I'd like a soccer robot kit for children from eight up: a small tracked robot that they plug together from our blocks, a ball, and an infrared remote to drive it with. Parents and schools keep asking for something with motors that needs no programming. It should gather a loose ball anywhere across a 150 mm wide front, push it along, turn on the spot, and stop when the child lets go. Plan for 20,000 sets a year.

Built up, it should stay within 300 x 240 x 220 mm, and the whole set with cells under 750 g. On fresh cells I want 0.2 to 0.4 m/s, on hard floors and short carpet, with the remote working from 7 m. It runs on AA cells at 6 V like our other motor kits, takes 2.4 W in play and lasts 3 hours. The ball must be over 50 mm across. EN 71 and IEC 62115 apply, and whatever the child builds has to go together and come apart by hand.

It has to fit our system: 8 mm grid, 8 mm thick blocks, 4.8 mm holes, 3.6 mm studs, and cross-shaped shafts 4.6 mm over the arms, which are 2.2 mm wide. We're a block-toy moulder. Our largest press takes parts up to 210 mm long, and the assembly bench is eight people, so don't give them work a child would enjoy doing. Aim for a works cost of about €22 a set without tooling. Anything we can reuse in other kits is worth more to us than a part that only fits here.

## Design

**What a match asks of the drive**

I allow 530 g for the robot with cells, so it weighs 5.2 N. A track can pull no harder than its grip. With a friction of 0.8 on carpet that is 5.2 × 0.8 / 2 = 2.1 N a track. The ball is a 12 g shell and hardly counts. The worst case for the parts is a track held fast while the child keeps the key down.

**Two tracks, two motors back to back**

Turning on the spot needs the tracks to run in opposite directions. One motor with a steering clutch would save a motor but add a mechanism. Two equal gearmotors need only two channels on the board, and one design serves both sides.

Each motor lies across the robot, so every gear is a plain spur gear. A lengthwise motor would need a right-angle pair. The motors then set the width of the chassis: each housing stands 35.5 mm in from its plate, and two of them fill 71 of the 72 mm between the inner plates.

The motor is a bought brushed size 130, 17,000 rpm at 6 V. Four module 0.5 stages (10:36, 12:38, 18:32, 15:35) give 47:1, or 360 rpm. The gears are moulded acetal and run in grease, on steel pins and on the output shaft, between two ABS shells.

**Where the last 3:1 goes**

A sprocket turn moves the track 12 × 11.2 = 134 mm. Straight off the gearmotor that is 0.81 m/s, twice the limit. A fifth stage in the housing would cure it, but would leave a gearmotor too slow for other kits. I put the last step outside: kit gears of 12 and 36 teeth, 32 mm (four holes) apart, between the inner plate and the side plate. The sprocket turns at 120 rpm, and the robot runs at 0.27 m/s unloaded.

Pulling 2.1 N at the track's effective radius of 21.4 mm takes 0.045 N m. The drive gives 0.07 N m at 0.34 A, so the track slips first.

The axles are moulded acetal in the kit's cross section, since steel ones would cost more. At full stall the gearmotor's 0.2 N m becomes 0.6 N m on the axle. With a torsion constant of 7.0 × 2.2³ / 3 = 25 mm⁴, that is 53 MPa, more than I trust acetal with. The driver therefore limits each motor to 0.83 A, which gives 0.21 N m and 19 MPa. The pull of a held track, 10 N at 21 mm from the middle of the side plate, adds at most 25 MPa of bending. Together they come to √(25² + 3 × 19²) = 41 MPa, before the sharp inner corners of the cross and repeated stalls. What these add has to be worked out; if acetal can't bear it, the current limit must come down.

The axles run in plain bearings: 4.6 mm shafts in 4.8 mm holes. The rear axle runs in the inner plate, the side plate and an outer strip, the front axle in the last two. Soft polyethylene bushes push on to hold the axles.

**A track that a child can close**

A one-piece rubber belt would grip better, but it fits only one axle distance. Separate links make a track of any length for other kits, and one mould makes all 44. The axles are seven holes apart, 56 mm, which is exactly five links of 11.2 mm. Two runs of five and twelve more round the sprockets make 22 a side, without a tensioner.

The links are acetal, which springs enough to snap together and slides on itself. The sprockets are ABS. A held track pulls 0.21 / 0.0214 = 10 N. A third bush on each axle keeps the pads 2.55 mm off the side plate.

**Catching the ball without a kicker**

A powered kicker needs a third motor and a third driver channel, and the brief asks only for gathering and pushing. A cross plate does the pushing, at the back of a pocket 88 mm deep and 112 mm wide between the side plates, or 96 mm between the ends of the front axles. It reaches down to 26 mm, below the ball's middle at 30.5 mm.

Two arms splay at 45 degrees. The strips on them leave a 170 mm mouth between their tips. They sit on the top row of holes and reach down only to 54 mm, so they touch the 61 mm ball well above its middle and press it down as well as inward.

The ball is blow moulded polyethylene, 1.1 mm thick. Moulded as two halves, it would need a weld.

**A frame from few blocks**

Four identical plates of 11 × 5 holes form the inner box: pusher, rear plate and two inner plates. Two plates of 23 × 5 carry the front axles and the arms. With its end studs the long plate measures 191 mm and fits the press.

The blocks are ABS with a 2 mm web, a thin rim and a ring round each hole; solid 8 mm blocks would cool slowly and sink. Studs clear their holes by 0.2 mm and grip by three fine ribs that are 0.05 mm tight. That asks for well-tuned moulds.

The middle of the cells lies high up and 10 mm behind the rear axle, so the robot tips back easily. Two posts behind it end 6.4 mm above the floor and catch it. A 21-hole mast stands at the left rear.

**The box on the deck**

Four AA cells side by side take 58 mm, which sets the box's width of 63 mm. They lie under a lid whose screw is captive, as IEC 62115 expects, and runs in a brass insert. The receiver board lies in the nose, with the infrared receiver behind an arch in the front wall. It also carries the fuse, the regulator and the motor driver. Four studs hold the box to the deck.

**The remote**

Two AA cells, one board and two infrared lamps sit between two ABS halves. The 21 keys stand on two silicone mats with carbon pills that close pads on the board. That saves 21 switches and their soldering.

**Leads and order of building**

Each motor has a two-core lead, gripped in its housing, with a keyed plug that enters the box from below. The plugs stand 5.7 mm out, so fingers can pinch them. The right lead's spare length lies in the chassis; the left one's is coiled above its track.

The bench builds only what has to be closed: gearmotors, box and remote. The child plugs a gearmotor and its small gear onto each inner plate, joins these with the rear plate and pusher, then adds the rear axles with their large gears, posts, side plates, front axles and sprockets. The straight runs of track go on next, and the other links click on one by one and swing onto the sprockets. Outer strips, deck, box, rear posts, mast and arms follow. The cells change without taking the robot apart; a broken link unsnaps.

**Against the brief**

- Size: met, 266 × 214 × 195 mm over arms, axle ends and mast, within 300 × 240 × 220 mm.
- Mass: estimated at 670 g for the set; to be weighed.
- Speed: 0.27 m/s unloaded on fresh cells; to be tested on hard floor and carpet. It falls to 0.2 m/s at about 4.5 V.
- Gathering over 150 mm: the mouth is 170 mm, but to be tested. Where friction exceeds about 0.36 at both floor and strip, the ball can wedge under an arm. The arms must therefore move down four holes to the bottom row, where their strips span 22 to 38 mm and meet the ball at its middle; their inner studs then narrow the way in to 89 mm.
- Turning on the spot, and carpet: to be tested. The large gears run open, 5 mm above the floor, and can pick up pile. Hard pads may slip on smooth floors; if they do, they need rubber plugs in their holes.
- Stopping on release: the driver sleeps when no key is held or the signal is lost; to be tested.
- Range of 7 m: to be tested, above all with the robot facing away, since its receiver looks forward. Should that fall short, the box must get a second one at the back.
- 6 V: met with four cells. 2.4 W: two motors at 0.17 A and 10 mA for the board make 0.35 A, or 2.1 W; to be tested.
- 3 hours: at 2.4 W that takes 1.2 Ah, and an alkaline AA holds about 2 Ah; to be tested.
- Ball: met, 61 mm against 50 mm.
- EN 71 and IEC 62115: to be tested. The open gears and the exposed coil of lead are the points to watch. Each gear pair needs a plug-on guard that keeps out fingers and hair; how it fits in the 5 mm above the floor without dragging on carpet has to be worked out, and it adds a part and some mass. The left lead must be shortened and its spare length laid in the chassis, like the right one's. The heat of a motor held at 0.83 A in its closed housing isn't shown: it must be calculated before release, and the controller made to cut the current in time.
- Building and taking apart by hand: to be tested. Snapping a link takes an estimated 27 N; the pull that parts links and studs is still to be calculated.
- Block system: met, with 8 mm grid and thickness, 4.8 mm holes, 3.6 mm studs and 4.6 × 2.2 mm cross shafts. Press length: met, 191 of 210 mm.
- Bench work: kept to three kinds of unit; to be timed.
- Cost: not costed; parts, moulding and bench time at 20,000 sets a year must be added up against €22. One gearmotor for both sides, moulded axles, a passive pusher and rubber keys serve it.

Two weak points stay open. Without a tensioner, wear will slacken the tracks; how soon they would jump the teeth needs working out, and if it is within the toy's life, a tensioner must be added. The front axles have only one hole in the chassis and lean a little; if that wears the hole, a block inside each side plate and a longer axle must give them a second.

The model that follows doesn't yet have the gear guards, the shorter left lead or the lowered arms. The guards, the lead and the unknown heat of a held motor hold up its release because a child could be hurt, and the arms because the robot may otherwise fail to gather the ball.

design.py (build123d, millimetres) builds the pieces and their assembly, and ends with product, the parts list, where each made piece names the folder of its shop programs. Its other words: bodies: what moves as one, the first standing still; joins: how the copies of a body hold; joints: a tree, each at 0 in the pose drawn; couples: gears, screws, belts and cables; rolls: how it runs on the floor; cables: drawn only; order: each copy with the way it comes from, and how far; show: about six seconds of the product at work; along: threaded on before the wire is fixed; beside: lies by the product; yearly: how many are made in a year; spec: the ratings, loads, sizes and flows of such a product; drives: what moves each axis. Part 1 of 3:

FILE: design.py
"""Tracked of a plug-together block kit, with its ball and infrared remote.

x points forward, y to the robot's left. The origin lies on the floor under the pusher plate.
"""

import math
from functools import cache

from build123d import *


# ---------------------------------------------------------------- block system
PITCH = 8
ROWS = 5
HOLE, WIDE_HOLE = 4.8, 6
LAND, MOUTH = 2.8, 0.1  # a hole is straight this far from the parting, and opens by this much toward its mouth
TIGHT = 0.09  # grip of a soft bush on an axle; room beside the ribs of a hard cross bore
STUD_TIGHT, HUB_TIGHT = 0.05, 0.04  # grip of the hard ribs on a stud and in a cross bore, light enough for a child's hand
SNUG = 0.04  # play at the flanks of a cross; grip of the captive button cap, and of a plug
STUD_LENGTH, STUD_LEAD, STUD_CORE = 3.6, 0.7, 1.8
STUD_RIBS, STUD_RIB, STUD_PLAY = 3, 0.7, 0.2  # the play between the ribs takes up the scatter of a long row
SOCKET_DEPTH, SOCKET_BOSS = 3.75, 6.6
RING, WIDE_RING = 7, 8
RIM, WEB, RIB, THIN_RIB = 1.1, 2, 1.4, 1.2
DRAFT, FULL_DRAFT = 0.5, 1  # on ribs and flat faces; on round faces and shells
LONG_PLATE, SHORT_PLATE, POST_HOLES = 23, 11, 5
LONG_PLATE_WIDE = [(5, 4), (11, 4), (17, 4), (17, 0), (22, 2)]  # column and row of the wide holes
SHORT_PLATE_WIDE = [(5, 4), (0, 2)]
RAIL_HEIGHT = 14
STRIP_WIDTH, STRIP_THICK, STRIP_END, STRIP_WEB = 15.8, 4, 4.8, 1.4
ARM_HOLES, MAST_HOLES = 5, 21
ARM_ANGLE = 45
ARM_ROOT, ARM_TIP = 14, 18  # from the bend to the first hole of each leg
ADAPTER_FLANGE, ADAPTER_THICK, ADAPTER_BORE = 7.6, 4, 2.6

# ---------------------------------------------------------------- chassis
AXLE_Z = 30  # the bottom row of holes
MIDDLE_Z, TOP_ROW_Z = AXLE_Z + 2 * PITCH, AXLE_Z + 4 * PITCH
CHASSIS_TOP = TOP_ROW_Z + PITCH / 2
INNER_X, INNER_Y = -6 * PITCH, 5 * PITCH
POST_Y = INNER_Y + PITCH + ADAPTER_THICK
SIDE_Y = POST_Y + PITCH
POST_X = (-11 * PITCH, -PITCH)
REAR_X = -12 * PITCH
RAIL_Z = CHASSIS_TOP + STRIP_THICK + RAIL_HEIGHT / 2
DECK_Z = RAIL_Z + RAIL_HEIGHT / 2 + STRIP_THICK / 2
DECK_X = (-8 * PITCH, -6 * PITCH, -4 * PITCH)
TAIL_Y = 2 * PITCH
BEND_X = 11 * PITCH + ARM_ROOT

# ---------------------------------------------------------------- axles, final drive and tracks
REAR_AXLE_X, FRONT_AXLE_X = -5 * PITCH, 2 * PITCH
SHAFT, SHAFT_ARM = 4.6, 2.2  # the kit's cross section
LONG_AXLE, SHORT_AXLE = 79, 56
END_PLAY, AXLE_TAIL = 0.3, 0.7  # an axle stands this far out of its inner bush
BUSH_D, BUSH_LENGTH, BUSH_WALL, BUSH_POCKET = 10, 7, 1.1, 1.3
KIT_MODULE, SMALL_TEETH, LARGE_TEETH, KIT_BACKLASH = PITCH / 6, 12, 36, 0.1
KIT_GEAR_WIDTH, KIT_GEAR_HOLES_R, KIT_GEAR_RIM = 6, 2 * PITCH, 20.4
HUB, SPOKES = 7.6, 6
GATE_ROOM = 0.8  # between a gear and the inner plate, for the end play and the gate's vestige
LINK_PITCH, SPROCKET_TEETH = 11.2, 12
LINK_TURN = 360 / SPROCKET_TEETH
PITCH_R = LINK_PITCH / 2 / math.sin(math.radians(LINK_TURN / 2))
FLAT_R = LINK_PITCH / 2 / math.tan(math.radians(LINK_TURN / 2))
RUN_LINKS = round((FRONT_AXLE_X - REAR_AXLE_X) / LINK_PITCH)
LINKS = 2 * RUN_LINKS + SPROCKET_TEETH
PAD_LENGTH, PAD_WIDTH, PAD_THICK, PAD_TOP, PAD_CORNER = 10.6, 29.5, 1.4, 8.5, 0.8
PAD_HOLE, PAD_HOLE_X, TREAD_HEIGHT, TREAD_RIB, TREAD_STEP = 4.6, 0.8, 0.6, 1.8, 3.4
KNUCKLE_R, TONGUE_WIDTH, CHEEK_THICK, CHEEK_PLAY = 2.6, 5, 1.2, 0.15
CHEEK_REAR = -3.7
PEG, PEG_LENGTH, PEG_CORE, EYE = 2.8, 0.9, 1.3, 3
PEG_RAMP = 30  # degrees; the ramps spread the fork under a push of about 27 N
DRUM_R, DRUM_WIDTH, DRUM_WALL, DRUM_HOLES_R, SPOKE_WIDTH = 18, 20, 1.4, 13, 16
TOOTH_TIP_R, TOOTH_WIDTH, TOOTH_TIP_WIDTH, TOOTH_PLAY = 24.4, 4.9, 3.7, 0.15
SPACER_Y = SIDE_Y + PITCH / 2 + END_PLAY  # a bush here keeps the pads 2.5 off the side plate, more than their play and the idler's lean
TRACK_Y = SPACER_Y + BUSH_LENGTH + DRUM_WIDTH / 2
OUTER_STRIP_Y = TRACK_Y + DRUM_WIDTH / 2 + END_PLAY + STRIP_THICK / 2
OUTER_BUSH_Y = OUTER_STRIP_Y + STRIP_THICK / 2 + END_PLAY
REAR_BUSH_Y = INNER_Y - PITCH / 2 - END_PLAY - BUSH_LENGTH
FRONT_BUSH_Y = SIDE_Y - PITCH / 2 - END_PLAY - BUSH_LENGTH
KIT_GEAR_Y = INNER_Y + PITCH / 2 + GATE_ROOM + KIT_GEAR_WIDTH / 2
KIT_HUB_LENGTH = SIDE_Y - INNER_Y - PITCH - GATE_ROOM - END_PLAY  # fills the gap between the plates, so that the gears stay in mesh

# ---------------------------------------------------------------- fastenings
SCREW, SCREW_LENGTH, SCREW_HEAD, SCREW_HEAD_HEIGHT = 2.2, 8, 4.2, 1.8  # ISO 7049 ST2.2
PILOT, SCREW_CLEAR, HEAD_CLEAR, HEAD_SEAT, BOSS = 1.75, 2.5, 4.8, 2.1, 4.4
# The cell covers have captive screws (IEC 62115). Each is driven once through a tight neck in its cover; its waist then slides there, and its thread can't fall back out.
CAPTIVE, CAPTIVE_PITCH, CAPTIVE_LENGTH, CAPTIVE_THREAD, CAPTIVE_WAIST = 2.5, 0.45, 10, 4, 1.8
CAPTIVE_HEAD, CAPTIVE_HEAD_HEIGHT, CAPTIVE_RECESS, CAPTIVE_CUP = 5, 2.1, 5.5, 7.8  # pan head as ISO 7045
NECK, NECK_LENGTH = 2.1, 1.3
SLEEVE, SLEEVE_BORE, SLEEVE_LENGTH = 5.4, 3, 6.2  # from the head's seat; the thread draws back into it, clear of the insert
INSERT, INSERT_LENGTH, INSERT_HOLE_DEPTH, INSERT_BOSS = 3.5, 4, 5, 7.2  # brass heat-set insert M2.5

# ---------------------------------------------------------------- gearmotor
# Its z runs outward along the output shaft from the face that lies on the inner plate.
MODULE, SHIFT, BACKLASH = 0.5, 0.3, 0.15  # the backlash comes off the wheels
PINION_TEETH, OUTPUT_TEETH = 10, 35
FIRST_TEETH, SECOND_TEETH, THIRD_TEETH = (36, 12), (38, 18), (32, 15)  # wheel and pinion
FIRST_X = MODULE * (FIRST_TEETH[1] + SECOND_TEETH[0]) / 2
THIRD_X = -MODULE * (THIRD_TEETH[1] + OUTPUT_TEETH) / 2
MOTOR_X = FIRST_X + MODULE * (PINION_TEETH + FIRST_TEETH[0]) / 2
FIRST_Z, SECOND_Z, THIRD_Z = (-2.6, -5.1, -9), (-5.5, -8.7, -12.8), (-9.1, -12.5, -18)  # top, step and foot
OUTPUT_Z = (-13.4, -17.4)
OUTPUT_ENDS = (-21.2, 15)
GEAR_PLAY, SHAFT_PLAY = 0.2, 0.1  # along a gear; across the output shaft, in its bearings and in the second gear
PIN, PIN_LENGTH, PIN_TIGHT, PIN_PLAY, PIN_BOSS = 2, 16, 0.03, 0.08, 4  # ISO 2338
FIRST_PIN_Z, THIRD_PIN_Z = -17.1, -22
PIN_STOP_Z = THIRD_PIN_Z + PIN_LENGTH + END_PLAY
CASE_WALL, CASE_HALF, CASE_REAR, CASE_CORNER, CASE_WAIST, CASE_NOSE = 1.3, 15, -24, 5, 8, 12
POT_PLAY, RIB_CRUSH = 0.2, 0.02  # round the motor, and where the ribs of its seat grip it
CASE_SEAM, CASE_BOTTOM, POT_BOTTOM, CASE_FLOOR = -3.5, -23, -35.5, 1.5
CASE_SCREWS, CASE_DOWELS = [(-19.6, 10.6), (6, -11.5)], [(-19.6, -10.6), (6, 11.5)]
CORNER_WEB = 1.7  # the web that joins a rear boss to its corner begins this far inboard of the boss's axis
DOWEL, DOWEL_LENGTH, DOWEL_SLOT = 1.78, 2.2, 2.25  # the second dowel stands in a slot that points at the first
CASE_STUDS = (-2 * PITCH, PITCH, MOTOR_X)
EAR_X, EAR_Y, EAR_R, EAR_HOLE, EAR_THICK = 8, 17.2, 3, 3, 4.2
MOTOR_D, MOTOR_FLATS, MOTOR_LENGTH, MOTOR_CAP = 20.1, 15.1, 25, 5  # size 130 motor
MOTOR_SHAFT, MOTOR_SHAFT_LENGTH, MOTOR_BOSS, MOTOR_BOSS_HEIGHT, MOTOR_TAB_Y = 2, 9, 6.1, 1.6, 6.6
MOTOR_TAB, TAB_WINDOW = (2, 0.4, 3), (3.2, 2.6)  # a terminal of the size 130 motor, and its way through the pot's floor
MOTOR_Z = -7
CAN_RIB_X, CAP_RIB_X, CAP_RIB_Y, MOTOR_POST_Y = -2, 4.5, 4.3, 7  # what holds the motor, from its axis
GRIP_X, GRIP_GAP = -4.6, 1  # where the lead is pinched under the motor's end cap
CAPACITOR_X, CAPACITOR_Z = 5.3, MOTOR_Z - MOTOR_LENGTH - 1
PINION_Z, PINION_TIGHT = (-2, -5.2), 0.06

# ---------------------------------------------------------------- cells and their contacts
CELL_D, CELL_LENGTH, CELL_NUB, CELL_PITCH = 14.3, 50.3, 5.1, 14.6  # IEC LR6 (AA)
LEAF = 0.2
CONTACT_WIDTH, CONTACT_TOP, CONTACT_FOOT, CONTACT_WING, CONTACT_BEND = 11.6, 7.4, -5.5, 1.6, 0.8
TONGUE_ROOT, TONGUE_SPAN, TONGUE_SLOT = 5.4, 5.6, 0.5  # the band above the root springs with the tongue
TONGUE_RISE, TONGUE_FALL, TONGUE_RUN, TONGUE_TIP = 15, 8, 7.1, 1.2  # two slopes in degrees, and their lengths
TONGUE_FREE = 9  # degrees that it stands further out without a cell: 2 N on this one, 1 N on the shortest
TONGUE_RELIEF, TONGUE_WINDOW = 0.4, 9.5  # how far the slot runs behind and ahead of a tongue's root
TAG_WIDTH, TAG_LENGTH, TAG_HOLE = 2.6, 3.3, 1.2
TAG_Y = CONTACT_FOOT - TAG_LENGTH + TAG_WIDTH / 2
KEEPER, KEEPER_LAP, CONTACT_BITE = 1.5, 2, 0.2
CORE = 1.15  # a wire of 26 AWG over its insulation
CREST = (LEAF + (2 * CONTACT_BEND + LEAF) * (1 - math.cos(math.radians(TONGUE_RISE)))
         + TONGUE_RUN * math.sin(math.radians(TONGUE_RISE)))  # where a cell's end bears
SILL_TOP, SILL_BACK, SILL_FACE = -1.6, LEAF + 0.15, CREST - LEAF - 0.35  # a tongue's tip lands on it 0.15 further back, before it takes a set
BAY_HALF = CELL_LENGTH / 2 + CREST + CONTACT_WING - LEAF  # from a cell's middle to the wall behind its contact

# ---------------------------------------------------------------- battery and receiver box
BOX_X, BOX_Z = -42, DECK_Z + STRIP_THICK / 2
BOX_LENGTH, BOX_WIDTH, BOX_HEIGHT, BOX_WALL = 100, 63, 24, 1.6
BOX_BELLY, BOX_SHOULDER, BOX_EDGE = 8.5, 5, 2.6
BOX_SEAM, LID_SEAM, LID_X, LID_GAP = 12, 9, 24, 0.1
BAY_X, CELL_Z, SADDLE_X, BULKHEAD_TOP, BULKHEAD = -8, 11, 15, 19.4, 1.7
BULKHEAD_X = BAY_HALF + 0.7  # from the middle of the bay
BOX_STUDS = [(x - BOX_X, y) for x in DECK_X[::2] for y in (-2 * PITCH, 2 * PITCH)]
BOX_SCREWS, BOX_SCREW_SEAT, LID_SCREW = [(33, -24), (33, 24)], 1.2, (-41.5, 0)
LID_SCREW_DEPTH = 3  # of the head's seat
LID_SCREW_Z = BOX_HEIGHT - LID_SCREW_DEPTH
LID_INSERT_Z = LID_SCREW_Z - SLEEVE_LENGTH
LID_TONGUE_Y, LID_TONGUE_WIDTH = 18, 6
LABEL_X, LABEL_LENGTH, LABEL_WIDTH = 5, 30, 44
NAIL_GROOVE, BOSS_DIMPLE, CAP_COLLAR = (1.2, 32, 0.6), (1.4, 0.4), (11.5, 0.5)
BOARD_THICK = 1.6
RECEIVER_BOARD_X, RECEIVER_BOARD_SIZE = 36.2, (22, 57)
SWITCH_AT, LAMP_AT, EYE_AT = (33, 9), (31, -9.4), (43.5, 0)
SOCKETS_AT, PLUG_WINDOW = [(43.3, 16.5), (43.3, -16.5)], (7, 7)
BATTERY_PADS = [(27.5, -16), (27.5, 16)]  # minus and plus
LEAD_PITCH, LEAD_HOLE, SOCKET_HOLE = 2.54, 0.9, 1.19
SWITCH_BODY, SWITCH_HEIGHT, SWITCH_OUT, SWITCH_STEM, SWITCH_TRAVEL = 7, 7.2, 12, 3, 2.5
SWITCH_ROW, LAMP_D, LAMP_HEIGHT, LAMP_RAISE = 5, 3, 5.2, 3
CAP_D, CAP_HEIGHT, CAP_SEAT = 7, 6.8, 2.1
CAP_FLANGE, CAP_FLANGE_THICK, CAP_POCKET, CAP_POCKET_DEPTH = 8.8, 0.9, 10.2, 0.6  # the roof keeps the cap captive
SOCKET_SIZE, SOCKET_LOCK, SOCKET_PIN, SOCKET_PIN_TOP = (5.8, 5.08, 3.3), (0.9, 2.54, 11.7), 0.64, 10.8  # Molex KK 254, two ways
PLUG_SIZE = (4.85, 5.6, 12.8)  # it stands 5.7 out of the box, where two fingers pinch it

# ---------------------------------------------------------------- ball
BALL_D, BALL_WALL, BALL_SEAM, BALL_SEAM_DEPTH, BALL_VENT = 61, 1.1, 0.8, 0.15, 3
BALL_AT, SHOT = (43, -5), 200

# ---------------------------------------------------------------- remote
# Its x runs across the keys, y up from the grips, z out of the face, from the seam.
REMOTE_AT, REMOTE_TURN = (180, 158), 35
REMOTE_CORNERS = [(29, 17.5, 6), (36, -2, 10), (71, 4, 13), (54, 84.5, 10)]  # x, y, radius
REMOTE_DIP = (0, 73, 100)
REMOTE_FRONT, REMOTE_BACK, REMOTE_WALL, REMOTE_EDGE = 10, 18, 1.8, 4
PANEL_CORNERS, PANEL_DIP, PANEL_DEPTH = [(62, 22.5, 6), (50.5, 79, 5)], (0, 70.3, 90), 0.4
DRIVE_KEYS, DRIVE_KEY_D = [(-38, 52.5), (-41, 35), (30, 46), (46.5, 50)], 13.2
FUNCTION_KEYS, FUNCTION_KEY = [(x, y) for x in (-15.2, 0, 15.2) for y in (31, 41)], (10.6, 6.8, 2.5)
CORNER_KEYS, CORNER_KEY_D = [(-34.5, 69), (34.5, 69)], 10
PAD_Y, PAD_COLUMN, PAD_ROW, PAD_KEY, PAD_ROUND = 58, 10.4, 7.7, (8.6, 5.8, 0.8), 3.6
OK_KEY, SIDE_KEY_X, SIDE_KEY_WIDTH = 12.8, 11.5, 6.4
KEY_PLAY, KEY_PROUD, KEY_DIMPLE = 0.25, 2, (4, 0.3)
REMOTE_BOARD_Z, MAT_THICK, PILL, PILL_THICK, KEY_TRAVEL = 2.8, 1, 3.5, 0.5, 1.4
# Each key stands on a conical web of 40 Shore A. A drive key snaps over at 1.7 N and is held with 1.3; the small keys, whose webs are steeper, take 2.4 to 3 N
DOME_HEIGHT, DOME_WALL, DRIVE_FLARE, DOME_FLARE = 1.4, 0.5, 2, 1.2
VENT_WIDTH, VENT_DEPTH = 1.2, 0.3
MAT_Z, MAT_SQUEEZE = REMOTE_BOARD_Z + BOARD_THICK, 0.25
REMOTE_BOARD_CORNERS, REMOTE_BOARD_DIP = [(63, 22, 3), (51, 79, 4)], (0, 70.3, 90)
REMOTE_SCREWS = [(side * x, y) for side in (-1, 1) for x, y in ((56, 28), (46.5, 72))]
REMOTE_BAY_Y, REMOTE_BAY_WALL, DOOR_THICK, DOOR_LEDGE, DOOR_SCREW_X = 42, 1.4, 1.6, 1.4, 35
DOOR_SCREWS, DOOR_SCREW_DEPTH, DOOR_WELL = [(side * DOOR_SCREW_X, REMOTE_BAY_Y) for side in (1, -1)], 2.4, CAPTIVE_CUP + 0.5
DOOR_INSERT_Z = DOOR_SCREW_DEPTH + SLEEVE_LENGTH - REMOTE_BACK
REMOTE_RIBS = [(16, 20, 90), (60, 48, 12), (33, 77.5, 102)]  # x, y, direction
BOARD_RIBS_Y, BOARD_POST, BOARD_HOLE = (36, 54), (44.5, 45), 5
REMOTE_SCREW_Z = REMOTE_FRONT - REMOTE_WALL - SCREW_LENGTH - 0.1  # where the heads bear
REMOTE_CELL_Z = -REMOTE_BACK + DOOR_THICK + CONTACT_TOP + 0.2
EMITTER_X, EMITTER_Y, EMITTER_Z, EMITTER_HOLE = 16.5, 70, -0.2, 5.8
SCOOP, SCOOP_Y, SCOOP_DEPTH, SCOOP_TURN = 11, 76.6, 1.2, 9.5  # the flare round each lamp, square to the top edge
EMITTER_LEAD = (2, 5)  # from the lamp's foot to where its leads meet the board, and to their ends
REMOTE_PADS = [(57, 35.5), (56.5, 39.5)]  # plus and minus, through holes beside the mat

UP = (Align.CENTER, Align.CENTER, Align.MIN)
DOWN = (Align.CENTER, Align.CENTER, Align.MAX)


# ================================================================ shared features
def lean(height, draft=DRAFT):
    return abs(height) * math.tan(math.radians(draft))


def stations(count):
    return [(k - (count - 1) / 2) * PITCH for k in range(count)]


@cache
def taper_pin(diameter, root, tip, draft=FULL_DRAFT):
    """A round boss or core pin along z, of this diameter at its root and drafted toward its tip."""
    with BuildPart() as pin:
        with BuildSketch(Plane.XZ):
            Polygon((0, root), (diameter / 2, root), (diameter / 2 - lean(tip - root, draft), tip), (0, tip), align=None)
        revolve(axis=Axis.Z)
    return pin.part


def inset(outline, by):
    return Face(outline.face().outer_wire().offset_2d(-by, kind=Kind.INTERSECTION))


def drafted(outline, root, tip, draft=DRAFT):
    """An outline drawn from the height root to the height tip, with draft toward the tip."""
    with BuildPart() as body:
        loft([Pos(Z=root) * outline.face(), Pos(Z=tip) * inset(outline, lean(tip - root, draft))], ruled=True)
    return body.part


def parted(outline, thick, draft=DRAFT):
    """An outline drawn both ways from the parting, with draft."""
    with BuildPart() as body:
        for side in (1, -1):
            add(drafted(outline, 0, side * thick / 2, draft))
    return body.part


@cache
def peg(diameter, length, root=0.3):
    """A round peg along z with a lead-in; at the size of a hole, the socket for a stud."""
    with BuildPart() as pin:
        with BuildSketch(Plane.XZ):
            Polygon((0, -root), (diameter / 2, -root), (diameter / 2, length - STUD_LEAD),
                    (diameter / 2 - STUD_LEAD / 2, length), (0, length), align=None)
        revolve(axis=Axis.Z)
    return pin.part


@cache
def stud():
    """A stud along z. It clears its hole, and grips by fine ribs that give, so that a hand can plug it and the ring doesn't split."""
    foot, crest = HOLE / 2 - 0.5, HOLE / 2 + 0.1
    with BuildPart() as pin:
        with BuildSketch():
            with PolarLocations(0, STUD_RIBS, start_angle=90):
                Polygon((foot, -STUD_RIB - 0.1), (crest, 0.1 - STUD_RIB / 2), (crest, STUD_RIB / 2 - 0.1), (foot, STUD_RIB + 0.1), align=None)
            Circle((HOLE + STUD_TIGHT) / 2, mode=Mode.INTERSECT)
            Circle((HOLE - STUD_PLAY) / 2)
        extrude(amount=PITCH, both=True)
        add(peg(HOLE + 2 * STUD_TIGHT, STUD_LENGTH), mode=Mode.INTERSECT)
    return pin.part


@cache
def edge_stud():
    """A stud on a block's edge, cored across."""
    with BuildPart() as pin:
        add(stud())
        with Locations((0, 0, STUD_LENGTH / 2 - 0.2)):
            Cylinder(STUD_CORE / 2, 2 * HOLE, rotation=(0, 90, 0), mode=Mode.SUBTRACT)
    return pin.part


def edge_plane(x, y, way):
    return Plane((x, y, 0), x_dir=(0, 0, 1), z_dir=way)


def edge_places(columns, rows, width, studs):
    """Studs and sockets take turns along each edge, and each stud lies opposite a socket."""
    first, second = (0, 1) if studs else (1, 0)
    places = []
    for side, start in ((1, first), (-1, second)):
        places += [edge_plane(x, side * width / 2, (0, side, 0)) for x in stations(columns)[start::2]]
        places += [edge_plane(side * columns * PITCH / 2, y, (side, 0, 0)) for y in stations(rows)[start::2]]
    return places


def sockets(columns, rows):
    """A post's plain end has no socket."""
    return [place for place in edge_places(columns, rows, rows * PITCH, False) if rows > 1 or place.z_dir.Y]


def tray(outline, thick, web):
    """A rim round a web, drafted from the parting in the middle."""
    with BuildPart() as body:
        add(parted(outline, thick, FULL_DRAFT))
        for side in (1, -1):
            add(drafted(inset(outline, RIM + lean(thick / 2, FULL_DRAFT)), side * thick / 2, side * web / 2, FULL_DRAFT), mode=Mode.SUBTRACT)
    return body.part


@cache
def ring(diameter, thick):
    """The boss round a hole, drafted toward both faces."""
    face = diameter / 2 - lean(thick / 2, FULL_DRAFT)
    with BuildPart() as boss:
        with BuildSketch(Plane.XZ):
            Polygon((0, -thick / 2), (face, -thick / 2), (diameter / 2, 0), (face, thick / 2), (0, thick / 2), align=None)
        revolve(axis=Axis.Z)
    return boss.part


@cache
def bore(diameter, land=LAND):
    """A hole through a block, with a lead-in from each face."""
    with BuildPart() as hole:
        with BuildSketch(Plane.XZ):
            Polygon((0, -PITCH / 2), ((diameter + MOUTH) / 2, -PITCH / 2), (diameter / 2, -land), (diameter / 2, land),
                    ((diameter + MOUTH) / 2, PITCH / 2), (0, PITCH / 2), align=None)
        revolve(axis=Axis.Z)
    return hole.part


def pilot(mouth, bottom):
    """The cored hole in which a screw cuts its thread."""
    return taper_pin(PILOT + 0.1, mouth, bottom, 0.7)


def captive_sleeve(depth):
    """Under a cell cover, from a head's seat that lies this far below the cover's face."""
    with BuildPart() as sleeve:
        add(taper_pin(CAPTIVE_CUP, depth - 1, -NECK_LENGTH))
        add(taper_pin(SLEEVE, -NECK_LENGTH, -SLEEVE_LENGTH))
    return sleeve.part


def captive_hole(depth):
    """The head's recess, the neck and the room for the thread."""
    with BuildPart() as hole:
        add(taper_pin(CAPTIVE_RECESS, depth, 0))
        Cylinder(NECK / 2, NECK_LENGTH, align=DOWN)
        add(taper_pin(SLEEVE_BORE, -SLEEVE_LENGTH, -NECK_LENGTH))
    return hole.part


def rectangle(length, width, corner=0.4):
    with BuildSketch() as outline:
        RectangleRounded(length, width, corner)
    return outline.sketch


def block(columns, rows, wide=()):
    """A block of the kit: ringed holes through its faces, studs and sockets on its four edges."""
    xs, ys = stations(columns), stations(rows)
    wide_holes = [(xs[i], ys[j]) for i, j in wide]
    holes = [(x, y) for x in xs for y in ys if (x, y) not in wide_holes]
    with BuildPart() as part:
        add(tray(rectangle(columns * PITCH, rows * PITCH), PITCH, WEB))
        with Locations(*holes):
            add(ring(RING, PITCH))
        for x, y in wide_holes:
            with Locations((x, y)):
                add(ring(WIDE_RING, PITCH))
            for u, v in holes:
                if math.dist((x, y), (u, v)) == PITCH:
                    with Locations(((x + u) / 2, (y + v) / 2)):
                        Box(3, 3, PITCH - 1)  # tie to the next ring
        with Locations(*sockets(columns, rows)):
            with Locations((0, 0, -RIM / 2)):
                Cylinder(SOCKET_BOSS / 2, PITCH / 4, align=DOWN)
        with Locations(*holes):
            add(bore(HOLE), mode=Mode.SUBTRACT)
        for place in wide_holes:
            with Locations(place):
                add(bore(WIDE_HOLE), mode=Mode.SUBTRACT)
        with Locations(*[place.location * Rot(X=180) for place in sockets(columns, rows)]):
            add(peg(HOLE, SOCKET_DEPTH), mode=Mode.SUBTRACT)
        with Locations(*edge_places(columns, rows, rows * PITCH, True)):
            add(edge_stud())
    return part.part


def strip(count, width=STRIP_WIDTH, end=STRIP_END):
    """A flat strip with one row of ringed holes."""
    with BuildPart() as part:
        add(tray(rectangle((count - 1) * PITCH + 2 * end, width, 1.4), STRIP_THICK, STRIP_WEB))
        with GridLocations(PITCH, PITCH, count, 1):
            add(ring(RING, STRIP_THICK))
            Hole(HOLE / 2)
    return part.part


def cross(across=SHAFT, arm=SHAFT_ARM):
    with BuildSketch() as section:
        Rectangle(2 * across, arm)
        Rectangle(arm, 2 * across)
        Circle(across / 2, mode=Mode.INTERSECT)
    return section.sketch


def cross_seat(more, ribbed):
    """Grips an axle by the tips of its arms, and drives it by their flanks. In hard plastic only a fine rib bears on each tip."""
    with BuildSketch() as seat:
        if ribbed:
            add(cross(SHAFT + TIGHT + more, SHAFT_ARM + SNUG + more))
            add(cross(2 * SHAFT, STUD_RIB - more), mode=Mode.SUBTRACT)
        add(cross(SHAFT - (HUB_TIGHT if ribbed else TIGHT) + more, SHAFT_ARM + SNUG + more))
    return seat.sketch


def cross_bore(length, ribbed=True):
    """From z = 0: a straight land that grips, then draft."""
    land, mouth = cross_seat(0, ribbed), cross_seat(2 * lean(length - LAND, 0.6), ribbed)
    with BuildPart() as hole:
        extrude(land, amount=LAND)
        loft([Pos(Z=LAND) * land, Pos(Z=length) * mouth], ruled=True)
    return hole.part


def gear_outline(teeth, module, shift, phase=0.0, thinned=0.0):
    """Involute teeth of 20 degrees, thinned for backlash; the first points along x, turned on by phase pitches."""
    pressure, pitch_r = math.radians(20), module * teeth / 2
    base, tip, root = pitch_r * math.cos(pressure), pitch_r + module * (1 + shift), pitch_r - module * (1.25 - shift)
    involute = lambda angle: math.tan(angle) - angle
    half = (math.pi / 2 + 2 * shift * math.tan(pressure) - thinned / module) / teeth + involute(pressure)
    low = max(base, root)

    def flank(tooth, side, r):
        angle = 2 * math.pi * (tooth + phase) / teeth + side * (half - involute(math.acos(min(base / r, 1))))
        return r * math.cos(angle), r * math.sin(angle)

    edges = []
    for k in range(teeth):
        for side in (-1, 1):
            edges.append(Edge.make_three_point_arc(*[flank(k, side, r) for r in (low, (low + tip) / 2, tip)]))
            if low > root:
                edges.append(Edge.make_line(flank(k, side, root), flank(k, side, low)))
        edges.append(Edge.make_line(flank(k, -1, tip), flank(k, 1, tip)))
        edges.append(Edge.make_line(flank(k, 1, root), flank(k + 1, -1, root)))
    with BuildSketch() as outline:
        make_face(edges)
    return outline.sketch


# ================================================================ blocks
def make_side_plate():
    return block(LONG_PLATE, ROWS, LONG_PLATE_WIDE)


def make_short_plate():
    return block(SHORT_PLATE, ROWS, SHORT_PLATE_WIDE)


def make_post():
    return block(POST_HOLES, 1)


def rail_sockets():
    return [place for place in edge_places(SHORT_PLATE, 1, RAIL_HEIGHT, False) if place.z_dir.Y]


def make_deck_rail():
    length = SHORT_PLATE * PITCH
    with BuildPart() as rail:
        add(tray(rectangle(length, RAIL_HEIGHT), PITCH, WEB))
        with GridLocations(PITCH, PITCH, SHORT_PLATE, 1):
            add(ring(RING, PITCH))
            add(parted(rectangle(RIB, RAIL_HEIGHT - RIM, 0.2), PITCH - 1))  # rib from each ring to the rim
        with Locations(*[place.offset(-RIM / 2) for place in rail_sockets()]):
            Cylinder(SOCKET_BOSS / 2, SOCKET_DEPTH + 0.3, align=DOWN)
        with GridLocations(PITCH, PITCH, SHORT_PLATE, 1):
            add(bore(HOLE), mode=Mode.SUBTRACT)
        with Locations(*[place.location * Rot(X=180) for place in rail_sockets()]):
            add(peg(HOLE, SOCKET_DEPTH), mode=Mode.SUBTRACT)
        with Locations(*edge_places(SHORT_PLATE, 1, RAIL_HEIGHT, True), edge_plane(-length / 2, 0, (-1, 0, 0))):
            add(edge_stud())
    return rail.part


def leg_places(first, toward, side):
    """Along a leg of the angle block, from its first hole, on each side in turn."""
    sides = [side * (-1) ** k for k in range(ARM_HOLES)]
    return [edge_plane(toward * (first + k * PITCH), y * PITCH / 2, (0, y, 0)) for k, y in enumerate(sides)]


def angle_sockets():
    """Opposite the studs of the tip leg, as if it lay along x. The slides reach this leg only"""
    return leg_places(ARM_TIP, 1, 1)


def make_angle_block():
    """Two legs of five holes about the bend, the root leg toward -x."""
    turn = Rot(Z=ARM_ANGLE)
    root = [-ARM_ROOT - k * PITCH for k in range(ARM_HOLES)]
    tip = [ARM_TIP + k * PITCH for k in range(ARM_HOLES)]
    half, mitre = PITCH / 2, PITCH / 2 * math.tan(math.radians(ARM_ANGLE / 2))
    far = [(turn * Pos(tip[-1] + half, side * half)).position for side in (-1, 1)]
    holes = [Pos(x, 0) for x in (*root, root[0] + PITCH)] + [turn * Pos(x, 0) for x in (tip[0] - PITCH, *tip)] + [turn * Pos(tip[0] - 2 * PITCH, 0)]
    with BuildSketch() as outline:
        Polygon((root[-1] - half, -half), (mitre, -half), *[(p.X, p.Y) for p in far], (-mitre, half), (root[-1] - half, half), align=None)
    with BuildPart() as part:
        add(tray(outline.sketch, PITCH, WEB))
        with Locations(*holes):
            add(ring(RING, PITCH))
        with Locations(*[turn * place.offset(-RIM / 2).location for place in angle_sockets()]):
            Cylinder(SOCKET_BOSS / 2, PITCH / 4, align=DOWN)
        with Locations(*holes):
            add(bore(HOLE, LAND / 2), mode=Mode.SUBTRACT)  # a longer lead-in, since the thin rings draw hard off the pins
        with Locations(*[turn * place.location * Rot(X=180) for place in angle_sockets()]):
            add(peg(HOLE, SOCKET_DEPTH), mode=Mode.SUBTRACT)
        with Locations(*leg_places(ARM_ROOT, -1, 1), *[turn * place.location for place in (*leg_places(ARM_TIP, 1, -1), edge_plane(tip[-1] + half, 0, (1, 0, 0)))]):
            add(edge_stud())
    return part.part


def make_arm_strip():
    return strip(ARM_HOLES)


def make_long_strip():
    return strip(SHORT_PLATE)


def make_mast():
    return strip(MAST_HOLES)


def make_riser_strip():
    return strip(SHORT_PLATE, PITCH, PITCH / 2)


def make_adapter():
    with BuildPart() as adapter:
        add(ring(ADAPTER_FLANGE, ADAPTER_THICK))
        with Locations(Pos(Z=ADAPTER_THICK / 2), Pos(Z=-ADAPTER_THICK / 2) * Rot(X=180)):
            add(stud())
        for side in (1, -1):
            add(taper_pin(ADAPTER_BORE, side * (ADAPTER_THICK / 2 + STUD_LENGTH), 0), mode=Mode.SUBTRACT)
    return adapter.part


# ================================================================ axles, final drive and tracks
def axle(length):
    with BuildPart() as shaft:
        with BuildSketch(Plane.XZ):
            Polygon((0, 0), (SHAFT / 2 - 0.5, 0), (SHAFT / 2, 0.5), (SHAFT / 2, length - 0.5), (SHAFT / 2 - 0.5, length), (0, length), align=None)
        revolve(axis=Axis.Z)
        extrude(cross(2 * SHAFT), amount=length, mode=Mode.INTERSECT)
    return shaft.part


def make_rear_axle():
    return axle(LONG_AXLE)


def make_front_axle():
    return axle(SHORT_AXLE)


def make_bush():
    """A push-on collar: a round skirt about a wall that follows the cross."""
    with BuildPart() as collar:
        add(taper_pin(BUSH_D, 0, BUSH_LENGTH))
        with PolarLocations(BUSH_D / 2 - BUSH_WALL - BUSH_POCKET / 2, 4, start_angle=45):
            add(taper_pin(BUSH_POCKET, BUSH_LENGTH, BUSH_WALL), mode=Mode.SUBTRACT)
        add(cross_bore(BUSH_LENGTH, ribbed=False), mode=Mode.SUBTRACT)
    return collar.part


def with_hub(wheel):
    """A gear of the kit, its hub drawn out toward -z and bored for a cross."""
    face = KIT_GEAR_WIDTH / 2
    with BuildPart() as gear:
        add(wheel)
        add(taper_pin(HUB, -face, face - KIT_HUB_LENGTH))
        with Locations(Pos(Z=face) * Rot(X=180)):
            add(cross_bore(KIT_HUB_LENGTH), mode=Mode.SUBTRACT)
    return gear.part


def make_small_gear():
    with BuildPart() as gear:
        extrude(gear_outline(SMALL_TEETH, KIT_MODULE, SHIFT, 0, KIT_BACKLASH / 2), amount=KIT_GEAR_WIDTH / 2, both=True)
        with BuildSketch(Plane.XY.offset(WEB / 2), Plane.XY.offset(-KIT_GEAR_WIDTH / 2)):
            Circle(HUB / 2 + 1.6)
            Circle(HUB / 2, mode=Mode.SUBTRACT)
        extrude(amount=(KIT_GEAR_WIDTH - WEB) / 2, mode=Mode.SUBTRACT)
    return with_hub(gear.part)


def make_large_gear():
    with BuildPart() as gear:
        extrude(gear_outline(LARGE_TEETH, KIT_MODULE, -SHIFT, 0.5, KIT_BACKLASH / 2), amount=KIT_GEAR_WIDTH / 2, both=True)
        with BuildSketch(Plane.XY.offset(WEB / 2), Plane.XY.offset(-KIT_GEAR_WIDTH / 2)):
            Circle(KIT_GEAR_RIM)
            Circle(HUB / 2, mode=Mode.SUBTRACT)
            with PolarLocations(KIT_GEAR_HOLES_R, SPOKES):
                Circle(RING / 2, mode=Mode.SUBTRACT)
            with PolarLocations(KIT_GEAR_RIM / 2 + 1, SPOKES):
                Rectangle(KIT_GEAR_RIM, RIB, mode=Mode.SUBTRACT)
        extrude(amount=(KIT_GEAR_WIDTH - WEB) / 2, mode=Mode.SUBTRACT)
        with PolarLocations(KIT_GEAR_HOLES_R, SPOKES):
            Hole(HOLE / 2)
    return with_hub(gear.part)


def make_sprocket():
    seat, half = KNUCKLE_R + TOOTH_PLAY, DRUM_WIDTH / 2
    with BuildSketch() as tooth:  # each flank is struck from the seat beyond it, so that the links swing clear
        with Locations((FLAT_R, LINK_PITCH / 2)):
            Circle(LINK_PITCH - seat)
        with Locations((FLAT_R, -LINK_PITCH / 2)):
            Circle(LINK_PITCH - seat, mode=Mode.INTERSECT)
        Circle(TOOTH_TIP_R, mode=Mode.INTERSECT)
    with BuildSketch() as wheel:
        Circle(FLAT_R)
        with PolarLocations(0, SPROCKET_TEETH):
            add(tooth.sketch)
        with PolarLocations(PITCH_R, SPROCKET_TEETH, start_angle=LINK_TURN / 2):
            Circle(seat + 0.02, mode=Mode.SUBTRACT)
    with BuildPart() as sprocket:
        extrude(wheel.sketch, amount=TOOTH_WIDTH / 2, both=True)
        with BuildSketch(Plane.XZ):  # the tips taper, and so find the forks
            side_face = [(0, TOOTH_WIDTH / 2), (PITCH_R, TOOTH_WIDTH / 2), (TOOTH_TIP_R + 0.2, TOOTH_TIP_WIDTH / 2)]
            Polygon(*[(r, -z) for r, z in side_face], *side_face[::-1], align=None)
        revolve(axis=Axis.Z, mode=Mode.INTERSECT)
        add(ring(2 * DRUM_R, DRUM_WIDTH))
        for side in (1, -1):
            add(taper_pin(2 * (DRUM_R - DRUM_WALL), side * half, side * WEB / 2), mode=Mode.SUBTRACT)
        add(ring(HUB, DRUM_WIDTH))
        with PolarLocations(DRUM_R / 2 + 0.5, SPOKES, start_angle=180 / SPOKES):
            add(parted(rectangle(DRUM_R - DRUM_WALL - 1, RIB, 0.2), SPOKE_WIDTH))
        with PolarLocations(DRUM_HOLES_R, SPOKES, start_angle=180 / SPOKES):
            add(ring(WIDE_RING, DRUM_WIDTH))
            for side in (1, -1):
                add(taper_pin(HOLE + 0.2, side * half, 0), mode=Mode.SUBTRACT)
        with Locations(Rot(), Rot(X=180)):
            add(cross_bore(half), mode=Mode.SUBTRACT)
    return sprocket.part


def fork_room():
    """Between a link's cheeks, with draft toward the sprocket."""
    half, under, far = TONGUE_WIDTH / 2 + CHEEK_PLAY, PAD_TOP - PAD_THICK, 4 * PITCH
    with BuildPart() as room:
        with BuildSketch(Plane.YZ.offset(LINK_PITCH / 2 - KNUCKLE_R)):
            Polygon((half, under), (-half, under), (-half - lean(far, 0.6), under - far), (half + lean(far, 0.6), under - far), align=None)
        extrude(amount=-far)
    return room.part


def link_pegs():
    """Each peg is ramped ahead, to join the chain, and toward the sprocket, to close it. The quarter that bears the pull keeps its length."""
    foot, rise = TONGUE_WIDTH / 2, PEG * math.tan(math.radians(PEG_RAMP))
    ramp = [(PEG / 2 + 0.1, foot - 0.1), (0.1 - PEG / 2, foot - 0.1 + rise), (-PEG, foot + rise)]
    with BuildPart() as pegs:
        Cylinder(PEG / 2, TONGUE_WIDTH + 2 * PEG_LENGTH, rotation=(90, 0, 0))
        for plane in (Plane.XY, Plane.ZY.rotated((0, 180, 0))):
            with BuildSketch(plane):
                Polygon(*[(x, -y) for x, y in ramp[::-1]], *ramp, align=None)
            extrude(amount=PEG, both=True, mode=Mode.INTERSECT)
    return pegs.part


def make_track_link():
    """x along the track, z outward from the line of the hinges."""
    hinge, under = LINK_PITCH / 2, PAD_TOP - PAD_THICK
    reach = PAD_LENGTH / 2 - 0.4
    with BuildSketch() as tread:  # two zigzag ribs
        for back in (0, -TREAD_STEP):
            wave = [(back + reach * (-1) ** k, k * PITCH) for k in range(-2, 3)]
            Polygon(*[(x + TREAD_RIB / 2, y) for x, y in wave], *[(x - TREAD_RIB / 2, y) for x, y in wave[::-1]], align=None)
        Rectangle(2 * reach, PAD_WIDTH - 1, mode=Mode.INTERSECT)
    with BuildPart() as link:
        with BuildSketch(Plane.XZ):  # the fork
            front = hinge - KNUCKLE_R - 0.3
            Polygon((-hinge, -KNUCKLE_R), (front, -KNUCKLE_R), (front, under), (CHEEK_REAR, under), (CHEEK_REAR, 0), (-hinge, 0), align=None)
            with Locations((-hinge, 0)):
                Circle(KNUCKLE_R)
                Circle(EYE / 2, mode=Mode.SUBTRACT)
        extrude(amount=TONGUE_WIDTH / 2 + CHEEK_PLAY + CHEEK_THICK, both=True)
        add(fork_room(), mode=Mode.SUBTRACT)
        with BuildSketch(Plane.YZ):  # the pad, thicker in the middle to draw off the side cores
            Polygon((-PAD_WIDTH / 2, PAD_TOP), (-PAD_WIDTH / 2, under), (0, under - lean(PAD_WIDTH / 2, 1)),
                    (PAD_WIDTH / 2, under), (PAD_WIDTH / 2, PAD_TOP), align=None)
        extrude(amount=PAD_LENGTH / 2, both=True)
        fillet(link.edges().filter_by(Axis.Z).group_by(lambda edge: abs(edge.center().Y))[-1], PAD_CORNER)
        extrude(Pos(Z=PAD_TOP) * tread.sketch, amount=TREAD_HEIGHT, dir=(0, 0, 1))
        with Locations((PAD_HOLE_X, PITCH), (PAD_HOLE_X, -PITCH)):
            Hole(PAD_HOLE / 2)
        with BuildSketch(Plane.XZ):  # the tongue, whose knuckle lies between the sprocket's teeth
            with Locations((hinge, 0)):
                Circle(KNUCKLE_R)
            Polygon((hinge - KNUCKLE_R, 0), (PAD_LENGTH / 2, 0), (PAD_LENGTH / 2, under), (hinge - KNUCKLE_R, under), align=None)
        extrude(amount=TONGUE_WIDTH / 2, both=True)
        with Locations((hinge, 0, 0)):
            add(link_pegs())
            Cylinder(PEG_CORE / 2, PAD_WIDTH, rotation=(90, 0, 0), mode=Mode.SUBTRACT)
    return link.part


def link_places():
    """Round the loop from the top of the front sprocket, about the middle of the track at axle height."""
    places = []
    for x, start, way in ((FRONT_AXLE_X, 0, -1), (REAR_AXLE_X, 180, 1)):
        places += [Location((x, 0, 0), (0, start + k * LINK_TURN, 0)) * Pos(Z=FLAT_R) for k in range(SPROCKET_TEETH // 2 + 1)]
        places += [Location((x + way * k * LINK_PITCH, 0, 0), (0, start + 180, 0)) * Pos(Z=FLAT_R) for k in range(1, RUN_LINKS)]
    return places


# ================================================================ gearmotor
def case_outline(wall=0.0):
    half, nose, corner, rear = CASE_HALF - wall, CASE_NOSE - wall, CASE_CORNER - wall, CASE_REAR + wall
    slant = math.asin((CASE_HALF - CASE_NOSE) / (MOTOR_X - CASE_WAIST))
    with BuildSketch() as outline:
        with BuildLine():
            FilletPolyline((rear, 0), (rear, half), (CASE_WAIST, half), radius=corner)
            waist = RadiusArc((CASE_WAIST, half), (CASE_WAIST + half * math.sin(slant), half * math.cos(slant)), half)
            flank = Line(waist @ 1, (MOTOR_X + nose * math.sin(slant), nose * math.cos(slant)))
            RadiusArc(flank @ 1, (MOTOR_X + nose, 0), nose)
            mirror(about=Plane.XZ)
        make_face()
    return outline.sketch


def motor_outline(more=0.0):
    with BuildSketch() as outline:
        Circle(MOTOR_D / 2 + more)
        Rectangle(MOTOR_FLATS + 2 * more, 2 * MOTOR_D, mode=Mode.INTERSECT)
    return outline.sketch


def case_room():
    """The gear chamber and the motor's pot."""
    floor = CASE_BOTTOM + CASE_FLOOR
    with BuildPart() as room:
        add(drafted(case_outline(CASE_WALL), CASE_SEAM, floor, FULL_DRAFT))
        add(drafted(Pos(MOTOR_X, 0) * motor_outline(POT_PLAY), floor, POT_BOTTOM + CASE_FLOOR, FULL_DRAFT))
    return room.part


def case_lead_window():
    with BuildPart() as window:
        with Locations((MOTOR_X - MOTOR_FLATS / 2, 0, POT_BOTTOM)):
            Box(3.6, 5, 3.4, align=UP)
    return window.part


def case_tab_windows():
    """The motor's terminals stand in these, and end short of the outside"""
    with BuildPart() as windows:
        for y in (MOTOR_TAB_Y, -MOTOR_TAB_Y):
            add(drafted(Pos(MOTOR_X, y) * rectangle(*TAB_WINDOW, 0.5), POT_BOTTOM, POT_BOTTOM + CASE_FLOOR, FULL_DRAFT))
    return windows.part


def case_boss_cores():
    """The screw bosses are cored from outside, up to the pilot holes."""
    with BuildPart() as cores:
        with Locations(*CASE_SCREWS, *CASE_DOWELS):
            add(taper_pin(SCREW_CLEAR + 0.1, CASE_BOTTOM, CASE_SEAM - SCREW_LENGTH))
    return cores.part


def motor_seat():
    """Four ribs that keep the pinion at its distance from the first gear. They grip the can without draft, below a lead-in."""
    floor, top, lead_in = CASE_BOTTOM + CASE_FLOOR, FIRST_Z[2] - GEAR_PLAY, 0.25
    with BuildPart() as ribs:
        for side in (1, -1):
            add(drafted(Pos(CAN_RIB_X, side * (MOTOR_D / 2 + 0.8)) * rectangle(THIN_RIB, 2.7, 0.2), floor, top))
        for length in (3.9, -2.7):
            add(drafted(Pos(math.copysign(MOTOR_FLATS / 2 - 0.3, length) + length / 2, 0) * rectangle(abs(length), THIN_RIB, 0.2), floor, top))
        extrude(Pos(Z=floor) * motor_outline(-RIB_CRUSH), amount=top - floor, mode=Mode.SUBTRACT)
        loft([Pos(Z=top - 1) * motor_outline(-RIB_CRUSH), Pos(Z=top) * motor_outline(lead_in)], ruled=True, mode=Mode.SUBTRACT)
    return Pos(MOTOR_X, 0) * ribs.part


def make_gearbox_case():
    floor, pot_floor = CASE_BOTTOM + CASE_FLOOR, POT_BOTTOM + CASE_FLOOR
    with BuildPart() as case:
        add(drafted(case_outline(), CASE_SEAM, CASE_BOTTOM, FULL_DRAFT))
        add(drafted(Pos(MOTOR_X, 0) * motor_outline(CASE_WALL), CASE_BOTTOM, POT_BOTTOM, FULL_DRAFT))
        with BuildSketch() as ears:
            with Locations((EAR_X, 0)):
                SlotCenterToCenter(2 * EAR_Y, 2 * EAR_R, rotation=90)
        add(drafted(ears.sketch, CASE_SEAM, CASE_SEAM - EAR_THICK, FULL_DRAFT))
        with Locations((EAR_X, EAR_Y), (EAR_X, -EAR_Y)):
            add(taper_pin(EAR_HOLE, CASE_SEAM - EAR_THICK, CASE_SEAM), mode=Mode.SUBTRACT)
        add(case_room(), mode=Mode.SUBTRACT)
        for x, y in CASE_SCREWS + CASE_DOWELS:
            with Locations((x, y)):
                add(taper_pin(BOSS + 0.5, floor, CASE_SEAM))
            add(drafted(Pos(x, math.copysign(CASE_HALF - 2, y)) * rectangle(2.4, 2.4), floor, CASE_SEAM))
        for x, y in (CASE_SCREWS[0], CASE_DOWELS[0]):  # the rear bosses are one with their corners
            corner = Pos(x - CASE_CORNER / 2, y + math.copysign(CASE_CORNER / 2 - CORNER_WEB, y)) * rectangle(CASE_CORNER, CASE_CORNER)
            add(drafted(corner & case_outline(CASE_WALL / 2), floor, CASE_SEAM))
        add(taper_pin(HUB, floor, OUTPUT_Z[1] - 0.6 - GEAR_PLAY))
        for x, top in ((FIRST_X, FIRST_Z[2]), (THIRD_X, THIRD_Z[2])):
            with Locations((x, 0)):
                add(taper_pin(BOSS, floor, top - GEAR_PLAY))
        add(motor_seat())
        for y in (CAP_RIB_Y, -CAP_RIB_Y):  # ribs under the motor's end cap
            extrude(Pos(MOTOR_X + CAP_RIB_X, y, pot_floor) * rectangle(7, THIN_RIB, 0.2), amount=MOTOR_Z - MOTOR_LENGTH - pot_floor)
        extrude(Pos(MOTOR_X + GRIP_X, 0, pot_floor) * rectangle(THIN_RIB, 12, 0.2), amount=MOTOR_Z - MOTOR_LENGTH - GRIP_GAP - pot_floor)  # strain relief
        with Locations((0, 0, floor)):
            Cylinder((SHAFT + SHAFT_PLAY) / 2, PITCH, align=UP, mode=Mode.SUBTRACT)
        for x, foot in ((FIRST_X, FIRST_PIN_Z), (THIRD_X, THIRD_PIN_Z)):  # each pin is gripped at its foot
            with Locations((x, 0, foot)):
                Cylinder((PIN - PIN_TIGHT) / 2, LAND, align=UP, mode=Mode.SUBTRACT)
                add(taper_pin(PIN + 2 * PIN_PLAY, PITCH, LAND, DRAFT), mode=Mode.SUBTRACT)
        with Locations(*CASE_SCREWS, CASE_DOWELS[0]):
            add(pilot(CASE_SEAM, CASE_SEAM - SCREW_LENGTH), mode=Mode.SUBTRACT)
        slot = Plane(CASE_DOWELS[1], x_dir=Vector(CASE_DOWELS[1]) - Vector(CASE_DOWELS[0]), z_dir=(0, 0, 1))
        add(drafted(slot * rectangle(DOWEL_SLOT, PILOT + 0.1, 0.8), CASE_SEAM, CASE_SEAM - SCREW_LENGTH), mode=Mode.SUBTRACT)
        add(case_boss_cores(), mode=Mode.SUBTRACT)
        add(case_lead_window(), mode=Mode.SUBTRACT)
        add(case_tab_windows(), mode=Mode.SUBTRACT)
    return case.part


def cover_room():
    return drafted(case_outline(CASE_WALL), CASE_SEAM, -CASE_FLOOR)

def make_gearbox_cover():
    inside = -CASE_FLOOR
    with BuildPart() as cover:
        add(drafted(case_outline(), CASE_SEAM, 0))
        add(cover_room(), mode=Mode.SUBTRACT)
        with Locations(*[(x, y, inside) for x, y in CASE_SCREWS + CASE_DOWELS]):
            Cylinder(HEAD_CLEAR / 2 + 0.9, inside - CASE_SEAM, align=DOWN)
        with Locations(*[(x, y, CASE_SEAM) for x, y in CASE_DOWELS]):
            Cylinder(DOWEL / 2, DOWEL_LENGTH, align=DOWN)
            with Locations((0, 0, -DOWEL_LENGTH)):
                Cone(DOWEL / 2 - 0.3, DOWEL / 2, 0.4, align=DOWN)
        with Locations((FIRST_X, 0)):
            add(taper_pin(BOSS, inside, FIRST_Z[0] + GEAR_PLAY))
        with Locations((THIRD_X, 0)):  # slim, since the second wheel runs past it
            add(taper_pin(PIN_BOSS, inside, THIRD_Z[0] + GEAR_PLAY))
        with BuildSketch() as collar:  # half collar over the second gear, open toward the first
            Circle(HUB / 2)
            with Locations((HUB / 2 + 1.2, 0)):
                Rectangle(HUB, HUB, mode=Mode.SUBTRACT)
        add(drafted(collar.sketch, inside, SECOND_Z[0] + GEAR_PLAY))
        with Locations((MOTOR_X, MOTOR_POST_Y), (MOTOR_X, -MOTOR_POST_Y)):  # posts on the motor's front
            add(taper_pin(2.4, inside, MOTOR_Z))
        with Locations(*[(x, 0) for x in CASE_STUDS]):
            add(stud())
        with Locations(*[(x, 0) for x in CASE_STUDS[:2]]):
            add(taper_pin(ADAPTER_BORE, STUD_LENGTH, 0), mode=Mode.SUBTRACT)
        with Locations((MOTOR_X, 0)):  # room for the end of the motor's shaft
            add(taper_pin(ADAPTER_BORE + 0.1, inside, inside + STUD_LENGTH + 0.4), mode=Mode.SUBTRACT)
        Hole((SHAFT + SHAFT_PLAY) / 2)
        with Locations((FIRST_X, 0, FIRST_PIN_Z + PIN_LENGTH + GEAR_PLAY)):  # both pins end in blind holes
            Cylinder((PIN + PIN_PLAY) / 2, PIN, align=DOWN, mode=Mode.SUBTRACT)
        with Locations((THIRD_X, 0)):
            add(taper_pin(PIN + 2 * PIN_PLAY, THIRD_Z[0] + GEAR_PLAY, PIN_STOP_Z, DRAFT), mode=Mode.SUBTRACT)
            add(taper_pin(PIN, 0, PIN_STOP_Z + THIN_RIB), mode=Mode.SUBTRACT)
        with Locations(*CASE_SCREWS):
            CounterBoreHole(SCREW_CLEAR / 2, HEAD_CLEAR / 2, HEAD_SEAT)
        with Locations(*CASE_DOWELS):
            Hole(HEAD_CLEAR / 2, HEAD_SEAT)
    return cover.part


def compound_gear(teeth, levels, bore):
    """A wheel with its pinion under it"""
    top, step, foot = levels
    with BuildPart() as gear:
        extrude(Pos(Z=step) * gear_outline(teeth[0], MODULE, -SHIFT, 0.5, BACKLASH), amount=top - step, dir=(0, 0, 1))
        extrude(Pos(Z=foot) * gear_outline(teeth[1], MODULE, SHIFT), amount=step - foot, dir=(0, 0, 1))
        Hole(bore / 2)
    return gear.part


def make_first_gear():
    return compound_gear(FIRST_TEETH, FIRST_Z, PIN + PIN_PLAY)


def make_second_gear():
    return compound_gear(SECOND_TEETH, SECOND_Z, SHAFT + SHAFT_PLAY)


def make_third_gear():
    return compound_gear(THIRD_TEETH, THIRD_Z, PIN + PIN_PLAY)


def make_motor_pinion():
    with BuildPart() as pinion:
        extrude(Pos(Z=PINION_Z[1]) * gear_outline(PINION_TEETH, MODULE, SHIFT), amount=PINION_Z[0] - PINION_Z[1], dir=(0, 0, 1))
        Hole((MOTOR_SHAFT - PINION_TIGHT) / 2)
    return pinion.part


def make_output_gear():
    """The last wheel on its own shaft, which ends in the kit's cross"""
    (top, foot), (inner, outer) = OUTPUT_Z, OUTPUT_ENDS
    with BuildPart() as gear:
        extrude(Pos(Z=foot) * gear_outline(OUTPUT_TEETH, MODULE, -SHIFT, 0, BACKLASH), amount=top - foot, dir=(0, 0, 1))
        with Locations((0, 0, foot - 0.6)):
            Cylinder(HUB / 2 - 0.5, SECOND_Z[2] - GEAR_PLAY - foot + 0.6, align=UP)  # thrust collars
        with Locations((0, 0, inner)):
            Cylinder(SHAFT / 2, -inner, align=UP)
            add(axle(outer - inner))
        add(taper_pin(2, inner, SECOND_Z[1]), mode=Mode.SUBTRACT)
    return gear.part


def make_motor():
    with BuildPart() as motor:
        extrude(motor_outline(), amount=MOTOR_CAP - MOTOR_LENGTH)
        fillet(motor.faces().sort_by(Axis.Z)[-1].edges(), 0.9)
        extrude(Pos(Z=MOTOR_CAP - MOTOR_LENGTH) * motor_outline(-0.5), amount=-MOTOR_CAP)
        Cylinder(MOTOR_BOSS / 2, MOTOR_BOSS_HEIGHT, align=UP)
        Cylinder(MOTOR_SHAFT / 2 + 0.02, 2 * MOTOR_BOSS_HEIGHT + 2, mode=Mode.SUBTRACT)
        with Locations((0, 0, -MOTOR_LENGTH)):
            Cylinder(MOTOR_BOSS / 2, 1.5, align=DOWN)  # rear bearing
            with Locations((0, MOTOR_TAB_Y), (0, -MOTOR_TAB_Y)):
                Box(*MOTOR_TAB, align=DOWN)  # terminals
    return motor.part


def make_motor_shaft():
    with BuildPart() as shaft:
        with Locations((0, 0, MOTOR_SHAFT_LENGTH)):
            Cylinder(MOTOR_SHAFT / 2, MOTOR_SHAFT_LENGTH + MOTOR_BOSS_HEIGHT + 0.9, align=DOWN)
        chamfer(shaft.edges().group_by(Axis.Z)[-1], 0.2)
    return shaft.part


def make_motor_capacitor():
    """A ceramic disc behind the motor, with a lead to each terminal"""
    with BuildPart() as capacitor:
        with Locations((CAPACITOR_X, 0)):
            Cylinder(1.8, 1.4)
        for side in (1, -1):
            with BuildSketch():
                Polygon(*[(x, side * y) for x, y in ((4.4, 0.8), (4.4, 3.2), (0.8, 3.2), (0.8, MOTOR_TAB_Y - 0.2),
                                                     (0.4, MOTOR_TAB_Y - 0.2), (0.4, 3.1), (1.2, 2.9), (4, 2.8), (4, 0.8))[::side]], align=None)
            extrude(amount=0.2, both=True)
    return capacitor.part


def make_gear_pin():
    with BuildPart() as pin:
        Cylinder(PIN / 2, PIN_LENGTH, align=UP)
        chamfer(pin.edges().filter_by(GeomType.CIRCLE), 0.2)
    return pin.part


def make_screw():
    with BuildPart() as screw:
        with BuildSketch(Plane.XZ):
            Polygon((0, -SCREW_LENGTH), (0.2, -SCREW_LENGTH), (SCREW / 2, 0.8 * SCREW - SCREW_LENGTH), (SCREW / 2, 0), (SCREW_HEAD / 2, 0),
                    (SCREW_HEAD / 2, 1.06), (1.4, SCREW_HEAD_HEIGHT), (0, SCREW_HEAD_HEIGHT), align=None)
        revolve(axis=Axis.Z)
        extrude(Pos(Z=SCREW_HEAD_HEIGHT) * cross(2.2, 0.5), amount=-0.9, mode=Mode.SUBTRACT)
    return screw.part


def make_captive_screw():
    thread, tip = CAPTIVE_THREAD - CAPTIVE_LENGTH, -CAPTIVE_LENGTH
    with BuildPart() as screw:
        with BuildSketch(Plane.XZ):
            Polygon((0, tip), (CAPTIVE / 2 - 0.3, tip), (CAPTIVE / 2, tip + 0.3), (CAPTIVE / 2, thread), (CAPTIVE_WAIST / 2, thread), (CAPTIVE_WAIST / 2, 0),
                    (CAPTIVE_HEAD / 2, 0), (CAPTIVE_HEAD / 2, 1), (1.5, CAPTIVE_HEAD_HEIGHT), (0, CAPTIVE_HEAD_HEIGHT), align=None)
        revolve(axis=Axis.Z)
        extrude(Pos(Z=CAPTIVE_HEAD_HEIGHT) * cross(2.7, 0.6), amount=-1.2, mode=Mode.SUBTRACT)
    return screw.part


def make_insert():
    with BuildPart() as insert:
        Cylinder(INSERT / 2, INSERT_LENGTH, align=DOWN)
        Hole(CAPTIVE / 2)
    return insert.part


# ================================================================ cells and contacts
def make_cell():
    with BuildPart() as cell:
        Cylinder(CELL_D / 2, CELL_LENGTH - 1.2, align=UP)
        chamfer(cell.edges().filter_by(GeomType.CIRCLE), 0.45)
        Cylinder(CELL_NUB / 2, CELL_LENGTH, align=UP)
    return cell.part


def bent_strip(start, legs):
    """The section of a strip of leaf that runs from start along x: a flat length, then a bend in degrees, in turn."""
    sides, edges, heading = [Vector(start, 0), Vector(start, LEAF)], [], 0
    edges.append(Edge.make_line(*sides))
    for length, bend in legs:
        along = Vector(1, 0).rotate(Axis.Z, heading)
        edges += [Edge.make_line(p, p + along * length) for p in sides]
        sides = [p + along * length for p in sides]
        if bend:
            normal = along.rotate(Axis.Z, 90)
            centre = sides[1] + normal * CONTACT_BEND if bend > 0 else sides[0] - normal * CONTACT_BEND
            swung = lambda p, angle: centre + (p - centre).rotate(Axis.Z, angle)
            edges += [Edge.make_three_point_arc(p, swung(p, bend / 2), swung(p, bend)) for p in sides]
            sides, heading = [swung(p, bend) for p in sides], heading + bend
    with BuildSketch() as section:
        make_face([*edges, Edge.make_line(*sides)])
    return section.sketch
